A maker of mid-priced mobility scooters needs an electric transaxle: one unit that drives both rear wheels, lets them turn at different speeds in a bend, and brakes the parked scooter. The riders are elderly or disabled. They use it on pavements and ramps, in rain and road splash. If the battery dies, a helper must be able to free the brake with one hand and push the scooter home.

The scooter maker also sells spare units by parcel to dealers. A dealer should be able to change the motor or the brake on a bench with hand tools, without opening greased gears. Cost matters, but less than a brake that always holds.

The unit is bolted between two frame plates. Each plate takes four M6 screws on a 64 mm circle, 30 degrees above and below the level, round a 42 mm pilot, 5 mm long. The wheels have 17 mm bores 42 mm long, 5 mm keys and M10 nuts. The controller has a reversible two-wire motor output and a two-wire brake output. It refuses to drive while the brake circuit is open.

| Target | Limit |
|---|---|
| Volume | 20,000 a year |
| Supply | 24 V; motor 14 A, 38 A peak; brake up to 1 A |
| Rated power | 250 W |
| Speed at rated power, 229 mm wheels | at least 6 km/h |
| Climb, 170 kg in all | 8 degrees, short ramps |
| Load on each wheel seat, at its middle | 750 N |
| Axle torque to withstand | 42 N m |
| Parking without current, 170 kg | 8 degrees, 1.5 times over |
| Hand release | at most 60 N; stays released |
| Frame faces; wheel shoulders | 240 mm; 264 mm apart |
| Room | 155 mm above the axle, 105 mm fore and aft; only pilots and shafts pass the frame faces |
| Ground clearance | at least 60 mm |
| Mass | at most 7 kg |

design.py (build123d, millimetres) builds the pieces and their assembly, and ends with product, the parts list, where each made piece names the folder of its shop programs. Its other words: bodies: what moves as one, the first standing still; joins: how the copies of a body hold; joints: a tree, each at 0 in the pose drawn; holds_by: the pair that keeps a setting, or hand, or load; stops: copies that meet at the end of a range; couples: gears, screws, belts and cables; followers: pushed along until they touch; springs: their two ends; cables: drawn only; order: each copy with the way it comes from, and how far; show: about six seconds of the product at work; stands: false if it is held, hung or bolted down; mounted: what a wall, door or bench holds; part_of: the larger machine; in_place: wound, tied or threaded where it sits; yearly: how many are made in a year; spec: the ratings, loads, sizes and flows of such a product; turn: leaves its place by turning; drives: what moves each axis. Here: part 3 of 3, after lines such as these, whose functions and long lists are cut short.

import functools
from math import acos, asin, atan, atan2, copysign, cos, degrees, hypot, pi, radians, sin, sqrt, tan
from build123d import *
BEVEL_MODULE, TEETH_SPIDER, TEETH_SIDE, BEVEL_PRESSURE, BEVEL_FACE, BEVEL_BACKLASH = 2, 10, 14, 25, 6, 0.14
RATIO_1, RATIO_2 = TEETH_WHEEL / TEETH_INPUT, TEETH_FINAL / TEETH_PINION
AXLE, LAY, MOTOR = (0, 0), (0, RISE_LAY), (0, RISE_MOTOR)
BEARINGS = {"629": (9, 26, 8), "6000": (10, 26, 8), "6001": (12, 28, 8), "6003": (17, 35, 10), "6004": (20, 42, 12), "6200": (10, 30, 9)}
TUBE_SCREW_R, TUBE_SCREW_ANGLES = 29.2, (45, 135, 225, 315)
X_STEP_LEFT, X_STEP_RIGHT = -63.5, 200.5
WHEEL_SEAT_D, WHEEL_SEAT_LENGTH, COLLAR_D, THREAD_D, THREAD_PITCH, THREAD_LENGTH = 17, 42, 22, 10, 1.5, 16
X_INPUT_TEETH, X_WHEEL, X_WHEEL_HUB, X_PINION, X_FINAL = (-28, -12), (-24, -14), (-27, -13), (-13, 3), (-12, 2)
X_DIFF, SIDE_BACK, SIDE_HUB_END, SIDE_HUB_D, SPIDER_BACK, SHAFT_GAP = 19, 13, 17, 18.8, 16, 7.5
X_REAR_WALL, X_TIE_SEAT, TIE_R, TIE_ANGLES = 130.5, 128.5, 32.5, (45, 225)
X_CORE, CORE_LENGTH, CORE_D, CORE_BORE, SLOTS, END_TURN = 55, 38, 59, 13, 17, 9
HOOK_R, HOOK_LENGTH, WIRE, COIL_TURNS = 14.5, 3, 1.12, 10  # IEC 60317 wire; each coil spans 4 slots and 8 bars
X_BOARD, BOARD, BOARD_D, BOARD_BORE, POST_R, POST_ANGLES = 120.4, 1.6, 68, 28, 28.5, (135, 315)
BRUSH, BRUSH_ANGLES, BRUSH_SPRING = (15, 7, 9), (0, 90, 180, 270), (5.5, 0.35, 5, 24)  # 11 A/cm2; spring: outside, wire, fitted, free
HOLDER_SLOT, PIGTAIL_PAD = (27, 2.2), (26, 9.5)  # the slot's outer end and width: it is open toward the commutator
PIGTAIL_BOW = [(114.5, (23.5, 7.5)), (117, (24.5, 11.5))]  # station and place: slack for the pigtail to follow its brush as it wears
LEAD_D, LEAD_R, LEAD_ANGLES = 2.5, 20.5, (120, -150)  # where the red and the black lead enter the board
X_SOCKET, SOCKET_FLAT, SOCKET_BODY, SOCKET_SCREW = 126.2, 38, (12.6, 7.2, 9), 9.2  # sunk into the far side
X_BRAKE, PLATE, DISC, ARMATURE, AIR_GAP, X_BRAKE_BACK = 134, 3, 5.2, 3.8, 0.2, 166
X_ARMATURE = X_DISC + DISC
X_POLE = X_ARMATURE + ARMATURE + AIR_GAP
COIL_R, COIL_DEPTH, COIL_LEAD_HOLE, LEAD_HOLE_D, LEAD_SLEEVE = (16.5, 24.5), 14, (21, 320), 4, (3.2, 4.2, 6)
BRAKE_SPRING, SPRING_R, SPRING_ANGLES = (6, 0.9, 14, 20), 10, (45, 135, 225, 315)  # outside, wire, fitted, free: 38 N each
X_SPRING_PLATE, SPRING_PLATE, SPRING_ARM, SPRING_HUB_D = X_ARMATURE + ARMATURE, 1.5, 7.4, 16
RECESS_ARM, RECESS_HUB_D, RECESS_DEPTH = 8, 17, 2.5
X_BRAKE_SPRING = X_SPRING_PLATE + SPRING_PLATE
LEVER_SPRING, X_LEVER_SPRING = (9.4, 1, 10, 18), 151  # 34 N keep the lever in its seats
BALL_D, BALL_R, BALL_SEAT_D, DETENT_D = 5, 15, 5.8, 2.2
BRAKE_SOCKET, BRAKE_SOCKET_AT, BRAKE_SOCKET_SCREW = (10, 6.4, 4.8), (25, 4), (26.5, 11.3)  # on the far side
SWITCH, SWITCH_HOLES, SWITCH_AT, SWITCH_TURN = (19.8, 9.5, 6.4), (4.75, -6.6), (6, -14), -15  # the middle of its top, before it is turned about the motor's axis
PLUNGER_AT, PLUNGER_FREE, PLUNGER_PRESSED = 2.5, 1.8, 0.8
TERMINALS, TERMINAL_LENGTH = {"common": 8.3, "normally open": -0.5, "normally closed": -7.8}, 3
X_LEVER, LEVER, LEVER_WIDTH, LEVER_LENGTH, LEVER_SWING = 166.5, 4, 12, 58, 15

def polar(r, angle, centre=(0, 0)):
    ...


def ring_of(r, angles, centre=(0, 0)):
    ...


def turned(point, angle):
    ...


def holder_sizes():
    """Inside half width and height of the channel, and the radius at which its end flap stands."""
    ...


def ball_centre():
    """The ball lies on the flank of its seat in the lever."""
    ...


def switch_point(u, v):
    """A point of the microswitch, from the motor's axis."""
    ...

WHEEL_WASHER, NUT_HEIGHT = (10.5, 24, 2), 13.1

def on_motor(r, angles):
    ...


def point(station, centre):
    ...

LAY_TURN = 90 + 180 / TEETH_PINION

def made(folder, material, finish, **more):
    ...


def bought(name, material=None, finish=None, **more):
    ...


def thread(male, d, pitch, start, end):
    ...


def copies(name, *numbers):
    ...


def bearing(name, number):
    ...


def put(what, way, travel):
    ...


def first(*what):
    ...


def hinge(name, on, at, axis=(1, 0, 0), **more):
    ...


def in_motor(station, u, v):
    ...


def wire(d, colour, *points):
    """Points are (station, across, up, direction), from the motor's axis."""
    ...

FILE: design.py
def pigtail(angle):
    """From the brush's side through the holder's slot, and in a slack bow to its pad."""
    route = [(X_BOARD - holder_sizes()[1] / 2, (PIGTAIL_PAD[0], BRUSH[1] / 2)), *PIGTAIL_BOW, (X_BOARD + BOARD / 2, PIGTAIL_PAD)]
    points = [Vector(station, *turned(p, angle)) for station, p in route]
    ways = [(0, *polar(1, angle + 120)), *[tuple((b - a).normalized()) for a, b in zip(points, points[2:])], (1, *polar(0.5, angle - 90))]
    return wire(1.4, "copper", *[(*p, way) for p, way in zip(points, ways)])


def motor_lead(angle, colour):
    """From the socket round the rear bearing's hub, along the shield's wall, and in a wide bend square into the board."""
    side, x_wall = copysign(1, angle), X_REAR_WALL - LEAD_D / 2 - 0.1
    last = abs(angle) - degrees((x_wall - X_BOARD - BOARD / 2) / LEAD_R)
    along = [(x_wall, *polar(LEAD_R, side * a), (0, *polar(1, side * (a + 90)))) for a in (50, (50 + last) / 2, last)]
    return wire(LEAD_D, colour, (X_SOCKET, SOCKET_FLAT - SOCKET_BODY[2], side * 2.6, (0, -1, side * 0.2)), *along, (X_BOARD + BOARD / 2, *polar(LEAD_R, angle), (-1, 0, 0)))


def terminal(name, direction):
    return X_SWITCH_MID, *switch_point(TERMINALS[name], 0.6 - SWITCH[1] - TERMINAL_LENGTH), direction


def brake_lead(high, colour, *rest):
    """From the side of the brake's socket, so high over the housing, down between the lever and the lid's boss."""
    u, v = BRAKE_SOCKET_AT[0] + 1, BRAKE_SOCKET_AT[1] - BRAKE_SOCKET[1] / 2
    return wire(1.2, colour, (X_BRAKE_BACK + high, u, v, (0, -0.3, -1)), *rest)


def coil_end(side):
    u, v = polar(*COIL_LEAD_HOLE)
    return [(X_BRAKE_BACK - 1, u + side * 0.7, v, (-1, 0, 0)), (X_POLE + COIL_DEPTH - 1.1, u + side * 0.7, v, (-1, 0, 0))]


DIE_CAST, GEAR_STEEL, SHAFT_STEEL = "aluminium A380", "case-hardening steel 16MnCr5", "alloy steel 42CrMo4"
RIGHT, LEFT, TOP, FAR = [1, 0, 0], [-1, 0, 0], [0, 0, 1], [0, 1, 0]
KEY_WAY = [0, *polar(1, LAY_TURN)]
X_SWITCH_MID, LEVER_LIFT = X_BRAKE_BACK + SWITCH[2] / 2, ball_centre() + BALL_D / 2 - X_LEVER
MOTOR_WATTS, MOTOR_RPM, GEAR_EFFICIENCY, PEAK_AMPS, NEWTON_METRES_PER_AMP = 250, 3300, 0.93, 38, 0.056
RATIO = RATIO_1 * RATIO_2

product = {
    "name": "Electric transaxle, 24 V 250 W",
    "yearly": 20000,
    "part_of": "mobility scooter",
    "stands": False,
    "mounted": ["Gear cover-1", "Axle tube-1"],
    "pieces": {
        "Gear case": made("gear_case", DIE_CAST, "aluminium"),
        "Gear cover": made("gear_cover", DIE_CAST, "aluminium"),
        "Axle tube": made("axle_tube", "aluminium A356", "aluminium"),
        "Gasket": made("gasket", "card", "grey card"),  # oil-proof fibre jointing
        "Short shaft": made("short_shaft", SHAFT_STEEL, "blackened steel"),
        "Long shaft": made("long_shaft", SHAFT_STEEL, "blackened steel"),
        "Input shaft": made("input_shaft", GEAR_STEEL, "steel"),
        "Coupling": made("coupling", "PA6-GF30", "white plastic"),
        "Lay shaft": made("lay_shaft", GEAR_STEEL, "steel"),
        "Lay wheel": made("lay_wheel", GEAR_STEEL, "steel"),
        "Final gear": made("final_gear", GEAR_STEEL, "steel"),
        "Carrier": made("carrier", "ductile iron", "cast iron"),
        "Side gear": made("side_gear", GEAR_STEEL, "steel"),
        "Spider gear": made("spider_gear", GEAR_STEEL, "steel"),
        "Cross pin": made("cross_pin", GEAR_STEEL, "steel"),
        "Front shield": made("front_shield", DIE_CAST, "aluminium"),
        "Rear shield": made("rear_shield", DIE_CAST, "aluminium"),
        "Motor can": made("motor_can", "mild steel S235", "black paint"),
        "Motor shaft": made("motor_shaft", "steel C45", "steel"),
        "Brush board": made("brush_board", "FR4", "yellow plastic"),
        "Brush holder": made("brush_holder", "brass C260", "brass"),
        "Brush spring": made("brush_spring", "spring steel", "steel"),
        "Brake hub": made("brake_hub", "free-cutting steel 11SMnPb30", "blackened steel"),
        "Friction disc": made("friction_disc", "bakelite", "dark brown plastic"),  # a filled phenolic friction compound
        "Fixed plate": made("fixed_plate", "steel DC01", "zinc steel"),
        "Armature plate": made("armature_plate", "steel DC01", "zinc steel"),
        "Spring plate": made("spring_plate", "steel DC01", "zinc steel"),
        "Magnet housing": made("magnet_housing", "cold-heading steel C10C", "zinc steel"),
        "Bobbin": made("bobbin", "PA6-GF30", "white plastic"),
        "Brake spring": made("brake_spring", "spring steel", "steel"),
        "Lever spring": made("lever_spring", "spring steel", "steel"),
        "Pull pin": made("pull_pin", "cold-heading steel C10C", "zinc steel"),
        "Release lever": made("release_lever", "structural steel S355", "zinc steel"),
        "Brake sleeve": made("brake_sleeve", "PA6-GF30", "black plastic"),
        "Brake lid": made("brake_lid", "PA6-GF30", "black plastic"),
        "Armature core": bought("interlocked armature lamination stack 59 x 13 x 38 with 17 insulated slots, for a 24 V 250 W motor", "electrical steel M400-50A", "steel", grams=455),
        "Armature winding": bought(f"enamelled copper wire {WIRE}, class H, wave winding of {SLOTS} coils with {COIL_TURNS} turns, 24 V 14 A, varnished", "copper", "copper", grams=260),
        "Commutator": bought("hook commutator 26 x 12 x 15.5, 17 bars", "copper", "copper", grams=35),  # copper bars on a phenolic core
        "Magnet": bought("ferrite arc magnet Y30H R37 x R30 x 44", "ferrite", "dark grey paint", grams=63),
        "Brush": bought("copper-graphite brush 7 x 9 x 15 with pigtail 15 long, spring spigot and hold-back hole", "graphite", "dark grey paint", grams=4),
        "Brake coil": bought("enamelled copper wire 0.236, 790 turns, brake coil 24 V 14 W", "copper", "copper", grams=40),
        "Lead sleeve": bought("silicone sleeving 3.2 x 0.5, 6 long", "silicone", "white plastic", grams=0.05),
        "Motor socket": bought("keyed 2-pole flush receptacle, 20 A, 40 A peak", "PA6-GF30", "black plastic", grams=3),
        "Brake socket": bought("keyed 2-pole receptacle with fixing ear, 3 A", "PA6-GF30", "black plastic", grams=0.6),
        "Microswitch": bought("subminiature microswitch 30 V 3 A", "PBT-GF30", "black plastic", grams=2),
        "Switch plunger": bought("subminiature microswitch 30 V 3 A", "acetal (POM)", "red plastic", grams=0.1),
        "Release label": bought("self-adhesive polyester label 44 x 22 x 0.2, printed: push lever home to its stop, or the brake is off", "PBT-GF30", "yellow plastic", grams=0.3),  # a polyester film without glass
        "Breather": bought("gearbox breather M10x1", "brass C360", "nickel", grams=18, threads=[thread(True, 10, 1, 0, -7)]),
        "Wheel seal": bought("shaft seal DIN 3760 A 22x35x5", "rubber NBR", "black rubber", grams=6),
        "Input seal": bought("shaft seal DIN 3760 A 12x28x7", "rubber NBR", "black rubber", grams=6),
        "O-ring": bought("ORING 35x2", "rubber NBR"),
        "Bore circlip": bought("circlip DIN 472 35x1.5", "spring steel", "blackened steel", flexible=True),
        "Shaft circlip": bought("circlip DIN 471 17x1", "spring steel", "blackened steel", flexible=True),
        "Wave washer": bought("wave spring washer 21 x 25.6 for a 26 bearing", "spring steel", "steel", flexible=True),
        "Side washer": bought("shim washer DIN 988 19x26x1", "spring steel", "steel"),
        "Spider washer": bought("shim washer DIN 988 8x14x0.5", "spring steel", "steel"),
        "Bush": bought("wrapped bronze bush ISO 3547 14x16x10 with grease pockets", "phosphor bronze", "bronze"),
        "Wheel key": bought("parallel key DIN 6885 A 5x5x25", "steel C45", "steel"),
        "Lay key": bought("parallel key DIN 6885 A 5x5x10", "steel C45", "steel"),
        "Hub key": bought("parallel key DIN 6885 A 3x3x6", "steel C45", "steel"),
        "Wheel washer": bought("plain washer 10.5x24x2", "mild steel S235", "zinc steel"),
        "Wheel nut": bought("nylon-insert lock nut ISO 7041 M10", "bolt steel 23MnB4", "zinc steel", threads=[thread(False, THREAD_D, THREAD_PITCH, 0, NUT_HEIGHT)]),
        "Lock washer": bought("spring lock washer DIN 7980 5", "spring steel", "zinc steel"),
        "Case screw": bought("ISO4762 M5x25", finish="zinc steel"),
        "Tube screw": bought("ISO4762 M5x16", finish="zinc steel"),
        "Motor screw": bought("ISO4762 M5x25", finish="zinc steel"),
        # The screws below have no lock washers: they are set with thread locker, which isn't listed
        "Long screw": bought("ISO4762 M5x70", finish="blackened steel"),
        "Gear bolt": bought("ISO4762 M5x16", finish="blackened steel"),  # class 12.9
        "Tie bolt": bought("ISO4762 M4x90"),
        "Brake screw": bought("ISO4762 M3x40"),
        "Lid screw": bought("ISO4762 M3x16", finish="zinc steel"),
        "Guide screw": bought("ISO10642 M3x20"),  # 0.5 N m: they guide the armature plate and keep the loose brake together
        "Lever screw": bought("ISO10642 M4x10"),
        "Board screw": bought("ISO7045 M3x6"),
        "Socket screw": bought("ISO10642 M3x6"),
        "Ear screw": bought("ISO7045 M3x6"),
        "Switch screw": bought("ISO7045 M2x10"),
        "Dowel": bought("ISO2338 4x10"),
        "Lock pin": bought("ISO2338 3x20"),
        "Clock pin": bought("slotted spring pin ISO 8752 2x6", "spring steel", "blackened steel"),
        "Stop pin": bought("ISO2338 4x10"),
        "Ball": bought("BALL 5"),
        **{f"{part} ring {name}": bought(f"BEARING {name}") for name in BEARINGS for part in ("Inner", "Outer")},
    },
    "bodies": {
        "frame": [],  # with the brushes, which slide in their holders as they wear, and the outer rings with their balls
        "axle": ["Final gear-1", "Bush-1", "Carrier-1", *copies("Gear bolt", 1, 2, 3, 4), "Cross pin-1", "Lock pin-1", *copies("Side washer", 1, 2), *copies("Spider washer", 1, 2), *copies("Inner ring 6004", 1, 2)],
        "differential": ["Short shaft-1", *[f"{n}-1" for n in ("Side gear", "Inner ring 6003", "Shaft circlip", "Wheel key", "Wheel washer", "Wheel nut")]],
        "long half shaft": ["Long shaft-1", *[f"{n}-2" for n in ("Side gear", "Inner ring 6003", "Shaft circlip", "Wheel key", "Wheel washer", "Wheel nut")]],
        "upper spider": ["Spider gear-1"],
        "lower spider": ["Spider gear-2"],
        "lay shaft": ["Lay shaft-1", "Lay wheel-1", "Lay key-1", "Inner ring 6200-1", "Inner ring 6000-1"],
        "motor": ["Motor shaft-1", "Armature core-1", "Armature winding-1", "Commutator-1", "Inner ring 6001-2", "Inner ring 6000-2", "Brake hub-1", "Hub key-1", "Friction disc-1",
                  "Coupling-1", "Input shaft-1", "Inner ring 629-1", "Inner ring 6001-1"],  # the disc floats on its hub, and the coupling on both tangs
        "brake": ["Armature plate-1"],
        "spring plate": ["Spring plate-1"],
        "release lever": ["Release lever-1", "Pull pin-1", "Lever screw-1"],
        "switch": ["Switch plunger-1"],
    },
    "joins": [
        *[[name, "Gear case-1", "press"] for name in (*copies("Dowel", 1, 2), "Input seal-1")],
        ["Wheel seal-1", "Gear cover-1", "press"], ["Wheel seal-2", "Axle tube-1", "press"],
        ["Inner ring 629-1", "Input shaft-1", "press"], ["Inner ring 6001-1", "Input shaft-1", "press"],
        *[[name, "Lay shaft-1", "press"] for name in ("Inner ring 6200-1", "Inner ring 6000-1", "Lay wheel-1")],
        ["Bush-1", "Final gear-1", "press"], ["Inner ring 6004-1", "Final gear-1", "press"], ["Inner ring 6004-2", "Carrier-1", "press"],
        ["Inner ring 6003-1", "Short shaft-1", "press"], ["Inner ring 6003-2", "Long shaft-1", "press"],
        ["Wheel key-1", "Short shaft-1", "press"], ["Wheel key-2", "Long shaft-1", "press"], ["Hub key-1", "Motor shaft-1", "press"],
        *[[name, "Motor shaft-1", "press"] for name in ("Inner ring 6001-2", "Inner ring 6000-2", "Armature core-1", "Commutator-1", "Brake hub-1")],
        ["Armature winding-1", "Armature core-1", "tie"], ["Brake coil-1", "Bobbin-1", "tie"], ["Bobbin-1", "Magnet housing-1", "glue"], ["Lead sleeve-1", "Magnet housing-1", "press"],
        ["Armature winding-1", "Commutator-1", "weld"],  # each hook is closed over its leads and resistance fused
        ["Clock pin-1", "Front shield-1", "press"], ["Clock pin-2", "Rear shield-1", "press"],
        *[[name, "Motor can-1", "glue"] for name in copies("Magnet", 1, 2, 3, 4)],
        *[[name, "Brush board-1", "solder"] for name in copies("Brush holder", 1, 2, 3, 4)],
        *[[name, "Magnet housing-1", "press"] for name in copies("Stop pin", 1, 2)],
        ["Release label-1", "Brake sleeve-1", "glue"],
    ],
    "joints": [
        hinge("axle", "frame", point(X_DIFF, AXLE)),
        hinge("differential", "axle", point(X_DIFF - SIDE_BACK, AXLE), holds_by="load"),
        hinge("long half shaft", "axle", point(X_DIFF + SIDE_BACK, AXLE)),
        hinge("upper spider", "axle", point(X_DIFF, (0, SPIDER_BACK)), (0, 0, 1)),
        hinge("lower spider", "axle", point(X_DIFF, (0, -SPIDER_BACK)), (0, 0, -1)),
        hinge("lay shaft", "frame", point(X_PINION[0], LAY)),
        hinge("motor", "frame", point(X_CORE, MOTOR)),
        {"name": "brake", "type": "slide", "on": "frame", "moves": "brake", "at": point(X_ARMATURE, MOTOR), "axis": RIGHT, "range": [0, AIR_GAP]},
        {"name": "spring plate", "type": "slide", "on": "frame", "moves": "spring plate", "at": point(X_SPRING_PLATE, MOTOR), "axis": RIGHT, "range": [0, X_POLE + RECESS_DEPTH - X_BRAKE_SPRING]},
        {"name": "release lever", "type": "turn-slide", "on": "frame", "moves": "release lever", "at": point(X_LEVER, MOTOR), "axis": RIGHT,
         "range": {"turn": [0, LEVER_SWING], "slide": [0, LEVER_LIFT]}, "holds_by": ["Ball-1", "Release lever-1"]},
        {"name": "switch", "type": "slide", "on": "frame", "moves": "switch", "at": in_motor(X_SWITCH_MID, *switch_point(PLUNGER_AT, 0)), "axis": [0, *polar(1, SWITCH_TURN - 90)], "range": [-PLUNGER_PRESSED, 0.6]},
    ],
    "stops": [
        {"joint": "brake", "at": 0, "between": ["Armature plate-1", "Friction disc-1"]},
        {"joint": "brake", "at": AIR_GAP, "between": ["Armature plate-1", "Magnet housing-1"]},
        {"joint": "release lever.turn", "at": 0, "between": ["Release lever-1", "Stop pin-1"]},
        {"joint": "release lever.turn", "at": LEVER_SWING, "between": ["Release lever-1", "Stop pin-2"]},
    ],
    "couples": [
        {"follows": "lay shaft", "drive": "axle", "ratio": -RATIO_2, "between": ["Lay shaft-1", "Final gear-1"]},
        {"follows": "motor", "drive": "lay shaft", "ratio": -RATIO_1, "between": ["Input shaft-1", "Lay wheel-1"]},
        {"follows": "upper spider", "drive": "differential", "ratio": TEETH_SIDE / TEETH_SPIDER, "between": ["Spider gear-1", "Side gear-1"]},
        {"follows": "lower spider", "drive": "differential", "ratio": TEETH_SIDE / TEETH_SPIDER, "between": ["Spider gear-2", "Side gear-1"]},
        {"follows": "long half shaft", "drive": "upper spider", "ratio": -TEETH_SPIDER / TEETH_SIDE, "between": ["Side gear-2", "Spider gear-1"]},
    ],

    "followers": [
        {"joint": "release lever.slide", "between": ["Release lever-1", "Ball-1"], "toward": -1},
        {"joint": "spring plate", "between": ["Spring plate-1", "Armature plate-1", "Pull pin-1"], "toward": -1},
        {"joint": "switch", "between": ["Switch plunger-1", "Release lever-1"], "toward": -1},
    ],
    "springs": [
        *[{"copy": f"Brake spring-{k}", "from": ["spring plate", point(X_BRAKE_SPRING, p)], "to": ["frame", point(X_BRAKE_SPRING + BRAKE_SPRING[2], p)]} for k, p in enumerate(on_motor(SPRING_R, SPRING_ANGLES), 1)],
        {"copy": "Lever spring-1", "from": ["release lever", point(X_LEVER_SPRING, MOTOR)], "to": ["frame", point(X_LEVER_SPRING + LEVER_SPRING[2], MOTOR)]},
    ],
    "drives": [{"joint": "axle", "by": ["Magnet-1", "Armature core-1"], "rated": round(MOTOR_WATTS / (MOTOR_RPM * pi / 30) * RATIO * GEAR_EFFICIENCY),
                "peak": round(PEAK_AMPS * NEWTON_METRES_PER_AMP * RATIO * GEAR_EFFICIENCY), "speed": round(MOTOR_RPM * 6 / RATIO), "brake": True}],
    # The scooter's controller, with its battery fuse and key switch, is a unit of its own and plugs into the two sockets.
    # Motor rail: the controller's H-bridge, 24 V, 14 A rated and 38 A peak; from Motor socket-1 by 2.5 mm2 red and black leads
    #   with thin FEP walls to the brush board (two 4.7 nF suppression capacitors), pigtails to the four brushes, commutator, fused hooks, winding.
    # Brake rail: the controller's brake output, 24 V, 0.6 A; from Brake socket-1 by a 0.35 mm2 lead to the microswitch's common terminal, from
    #   its normally open one to the coil, and back. Without current the springs brake. The rail is closed only while the lever is home
    #   and holds the plunger in; an open rail locks the drive.
    # There is no encoder: the controller reads the speed from the motor's voltage.
    "cables": [
        *[motor_lead(a, colour) for a, colour in zip(LEAD_ANGLES, ("red plastic", "black plastic"))],
        *[pigtail(a) for a in BRUSH_ANGLES],
        brake_lead(1.4, "white plastic", (167.4, 23.6, -11, (0, -0.15, -1)), (167.8, 17.8, -26, (0.1, -0.8, -0.7)), terminal("common", (0.1, -1, 0.1))),
        brake_lead(3.4, "blue plastic", (171.2, 22, -9, (0.1, -0.7, -0.7)), *coil_end(1)),
        wire(1.2, "white plastic", terminal("normally open", (0.4, 1, -0.7)), (171.1, 6.5, -29.5, (0, 1, 0)), (171.1, 16, -24, (0, 0.5, 1)), (171.1, 16.5, -18.5, (0, -0.3, 1)), *coil_end(-1)),
    ],
    # The gears are packed with grease before the cover goes on; the grease is no piece
    "order": [
        {"group": "final", "steps": [first("Final gear-1"), put("Bush-1", RIGHT, 24)]},
        {"group": "differential", "steps": [
            first("Carrier-1"), put(bearing("6004", 2), RIGHT, 20),
            put("Side washer-2", LEFT, 35), put("Side gear-2", LEFT, 40), put(copies("Spider gear", 1, 2), LEFT, 32), put(copies("Spider washer", 1, 2), LEFT, 28),
            put("Cross pin-1", TOP, 58), put("Lock pin-1", LEFT, 25), put("Side gear-1", LEFT, 16), put("Side washer-1", LEFT, 8),
            put("@final", LEFT, 10), put(copies("Gear bolt", 1, 2, 3, 4), LEFT, 45), put(bearing("6004", 1), LEFT, 15)]},
        {"group": "lay", "steps": [
            first("Lay shaft-1"), put("Lay key-1", KEY_WAY, 10), put("Lay wheel-1", LEFT, 28), put(bearing("6200", 1), LEFT, 12), put(bearing("6000", 1), RIGHT, 12)]},
        {"group": "input", "steps": [first("Input shaft-1"), put(bearing("629", 1), LEFT, 12), put(bearing("6001", 1), RIGHT, 30)]},
        # The final gear runs between the lay wheel and the lay shaft's right bearing. So the three shafts are meshed from the side,
        # in a fixture that holds their left bearings at the centre distances, and go into the case together.
        {"group": "gear set", "steps": [first("@differential"), put("@lay", TOP, 30), put("@input", TOP, 30)]},
        *[{"group": f"{name} half shaft", "steps": [first(f"{name.title()} shaft-1"), put(bearing("6003", k), inward, length), put(f"Shaft circlip-{k}", inward, length - 10)]}
          for k, name, inward, length in ((1, "short", RIGHT, 66), (2, "long", LEFT, 162))],
        {"group": "tube", "steps": [first("Axle tube-1"), put("O-ring-1", LEFT, 8)]},
        # The commutator is indexed to the slots; the wire is looped over a hook after each coil. Then the armature is fused, varnished, skimmed and balanced.
        {"group": "armature", "steps": [
            first("Motor shaft-1"), put("Armature core-1", RIGHT, 89), put("Commutator-1", RIGHT, 38), {"put": ["Armature winding-1"], "in_place": "wound"},
            put(bearing("6001", 2), LEFT, 20), put(bearing("6000", 2), RIGHT, 20)]},
        # The magnets are bonded against the can's step, on a mandrel that spaces them from the can's notch, and magnetised in place from the same notch.
        {"group": "stator", "steps": [first("Motor can-1"), put(copies("Magnet", 1, 2, 3, 4), RIGHT, 69)]},
        {"group": "front end", "steps": [first("Front shield-1"), put("Clock pin-1", RIGHT, 10)]},
        {"group": "brush gear", "steps": [
            first("Brush board-1"), put(copies("Brush holder", 1, 2, 3, 4), LEFT, 8),
            *[step for k, a in enumerate(BRUSH_ANGLES, 1) for step in ({"put": [f"Brush spring-{k}"], "path": [[0, *polar(-24, a)], [-15, 0, 0]]}, {"put": [f"Brush-{k}"], "path": [[0, *polar(-20, a)], [-15, 0, 0]]})]]},
        # The socket comes with its leads, which are long enough to be soldered while the board is still 20 outside the shield.
        # Four pins of the fixture, through shield, board, brush and holder, keep the brushes back until the tie bolts are tight.
        {"group": "rear end", "steps": [
            first("Rear shield-1"), put("Clock pin-2", LEFT, 10), put("Motor socket-1", FAR, 14), put(copies("Socket screw", 1, 2), FAR, 16),
            put("Wave washer-1", LEFT, 22), put("@brush gear", LEFT, 14), put(copies("Board screw", 1, 2), LEFT, 18)]},
        {"group": "coil", "steps": [first("Bobbin-1"), {"put": ["Brake coil-1"], "in_place": "wound"}]},
        {"group": "brake", "steps": [
            first("Magnet housing-1"), put(copies("Stop pin", 1, 2), RIGHT, 10), put("Lead sleeve-1", RIGHT, 10), put("@coil", LEFT, 28),
            put([*copies("Brake spring", 1, 2, 3, 4), "Lever spring-1"], LEFT, 28), put("Spring plate-1", LEFT, 14), put("Pull pin-1", LEFT, 34),
            put(copies("Ball", 1, 2), RIGHT, 16), put("Release lever-1", RIGHT, 12), put("Lever screw-1", RIGHT, 16),
            put("Armature plate-1", LEFT, 14), put("Friction disc-1", LEFT, 10), put("Fixed plate-1", LEFT, 8), put(copies("Guide screw", 1, 2, 3), LEFT, 24),
            put(["Microswitch-1", "Switch plunger-1"], RIGHT, 8), put(copies("Switch screw", 1, 2), RIGHT, 14), put("Brake socket-1", RIGHT, 10), put("Ear screw-1", RIGHT, 12),
            put("Brake sleeve-1", LEFT, 44), put("Release label-1", TOP, 10)]},
        {"group": "motor", "steps": [
            first("@front end"), put("@armature", RIGHT, 32), put("@stator", RIGHT, 102), put("@rear end", RIGHT, 34), put(copies("Tie bolt", 1, 2), RIGHT, 100),
            put("Hub key-1", RIGHT, 12), put("Brake hub-1", RIGHT, 12), put("@brake", RIGHT, 12), put(copies("Brake screw", 1, 2, 3), RIGHT, 50),
            put("Brake lid-1", RIGHT, 12), put(copies("Lid screw", 1, 2), RIGHT, 22)]},
        first("Gear case-1"), put(copies("Dowel", 1, 2), LEFT, 10), put("@gear set", LEFT, 66), put("Input seal-1", RIGHT, 26),
        put("Gasket-1", LEFT, 42), put("Gear cover-1", LEFT, 42), put(copies("Lock washer", 1, 2, 3, 4, 5, 6), RIGHT, 8), put(copies("Case screw", 1, 2, 3, 4, 5, 6), RIGHT, 30),
        put("@tube", RIGHT, 12), *[{"put": [f"{name}-{k + skip}"], "path": [[out, 0, 0], [0, 50 * copysign(1, u), 0]]}
          for name, skip, out in (("Lock washer", 6, 6), ("Tube screw", 0, 22)) for k, (u, v) in enumerate(ring_of(1, TUBE_SCREW_ANGLES), 1)],
        *[step for k, name, out, length in ((1, "short", LEFT, 74), (2, "long", RIGHT, 170)) for step in (
            put(f"@{name} half shaft", out, length), put(f"Bore circlip-{k}", out, 78), put(f"Wheel seal-{k}", out, 76), put(f"Wheel key-{k}", TOP, 10), put(f"Wheel washer-{k}", out, 20), put(f"Wheel nut-{k}", out, 18))],
        put("Coupling-1", RIGHT, 18), put("@motor", RIGHT, 20), put("Lock washer-11", LEFT, 8), put("Motor screw-1", LEFT, 30), put(copies("Long screw", 1, 2), LEFT, 75), put("Breather-1", TOP, 12),
    ],
    "show": [
        {"move": {"brake": AIR_GAP}, "seconds": 0.2},  # the coil frees the brake
        {"move": {"axle": 360}, "seconds": 1.6, "steady": True},
        {"move": {"axle": 720, "differential": 180}, "seconds": 1.6, "steady": True},
        {"move": {"brake": 0}, "seconds": 0.2},
        {"move": {"release lever.turn": LEVER_SWING}, "seconds": 0.6},
        {"move": {"axle": 540, "differential": 0}, "seconds": 1.4},  # pushed by hand
        {"move": {"release lever.turn": 0}, "seconds": 0.6},
    ],
    "spec": {"grams": 6000, "volts": 24, "watts": MOTOR_WATTS,
             "loads": [{"on": name, "newtons": 750, "way": TOP, "at": point(x, AXLE)} for name, x in (("Short shaft-1", X_STEP_LEFT - WHEEL_SEAT_LENGTH / 2), ("Long shaft-1", X_STEP_RIGHT + WHEEL_SEAT_LENGTH / 2))] + [{"joint": "axle", "newton_metres": 42}]},
}
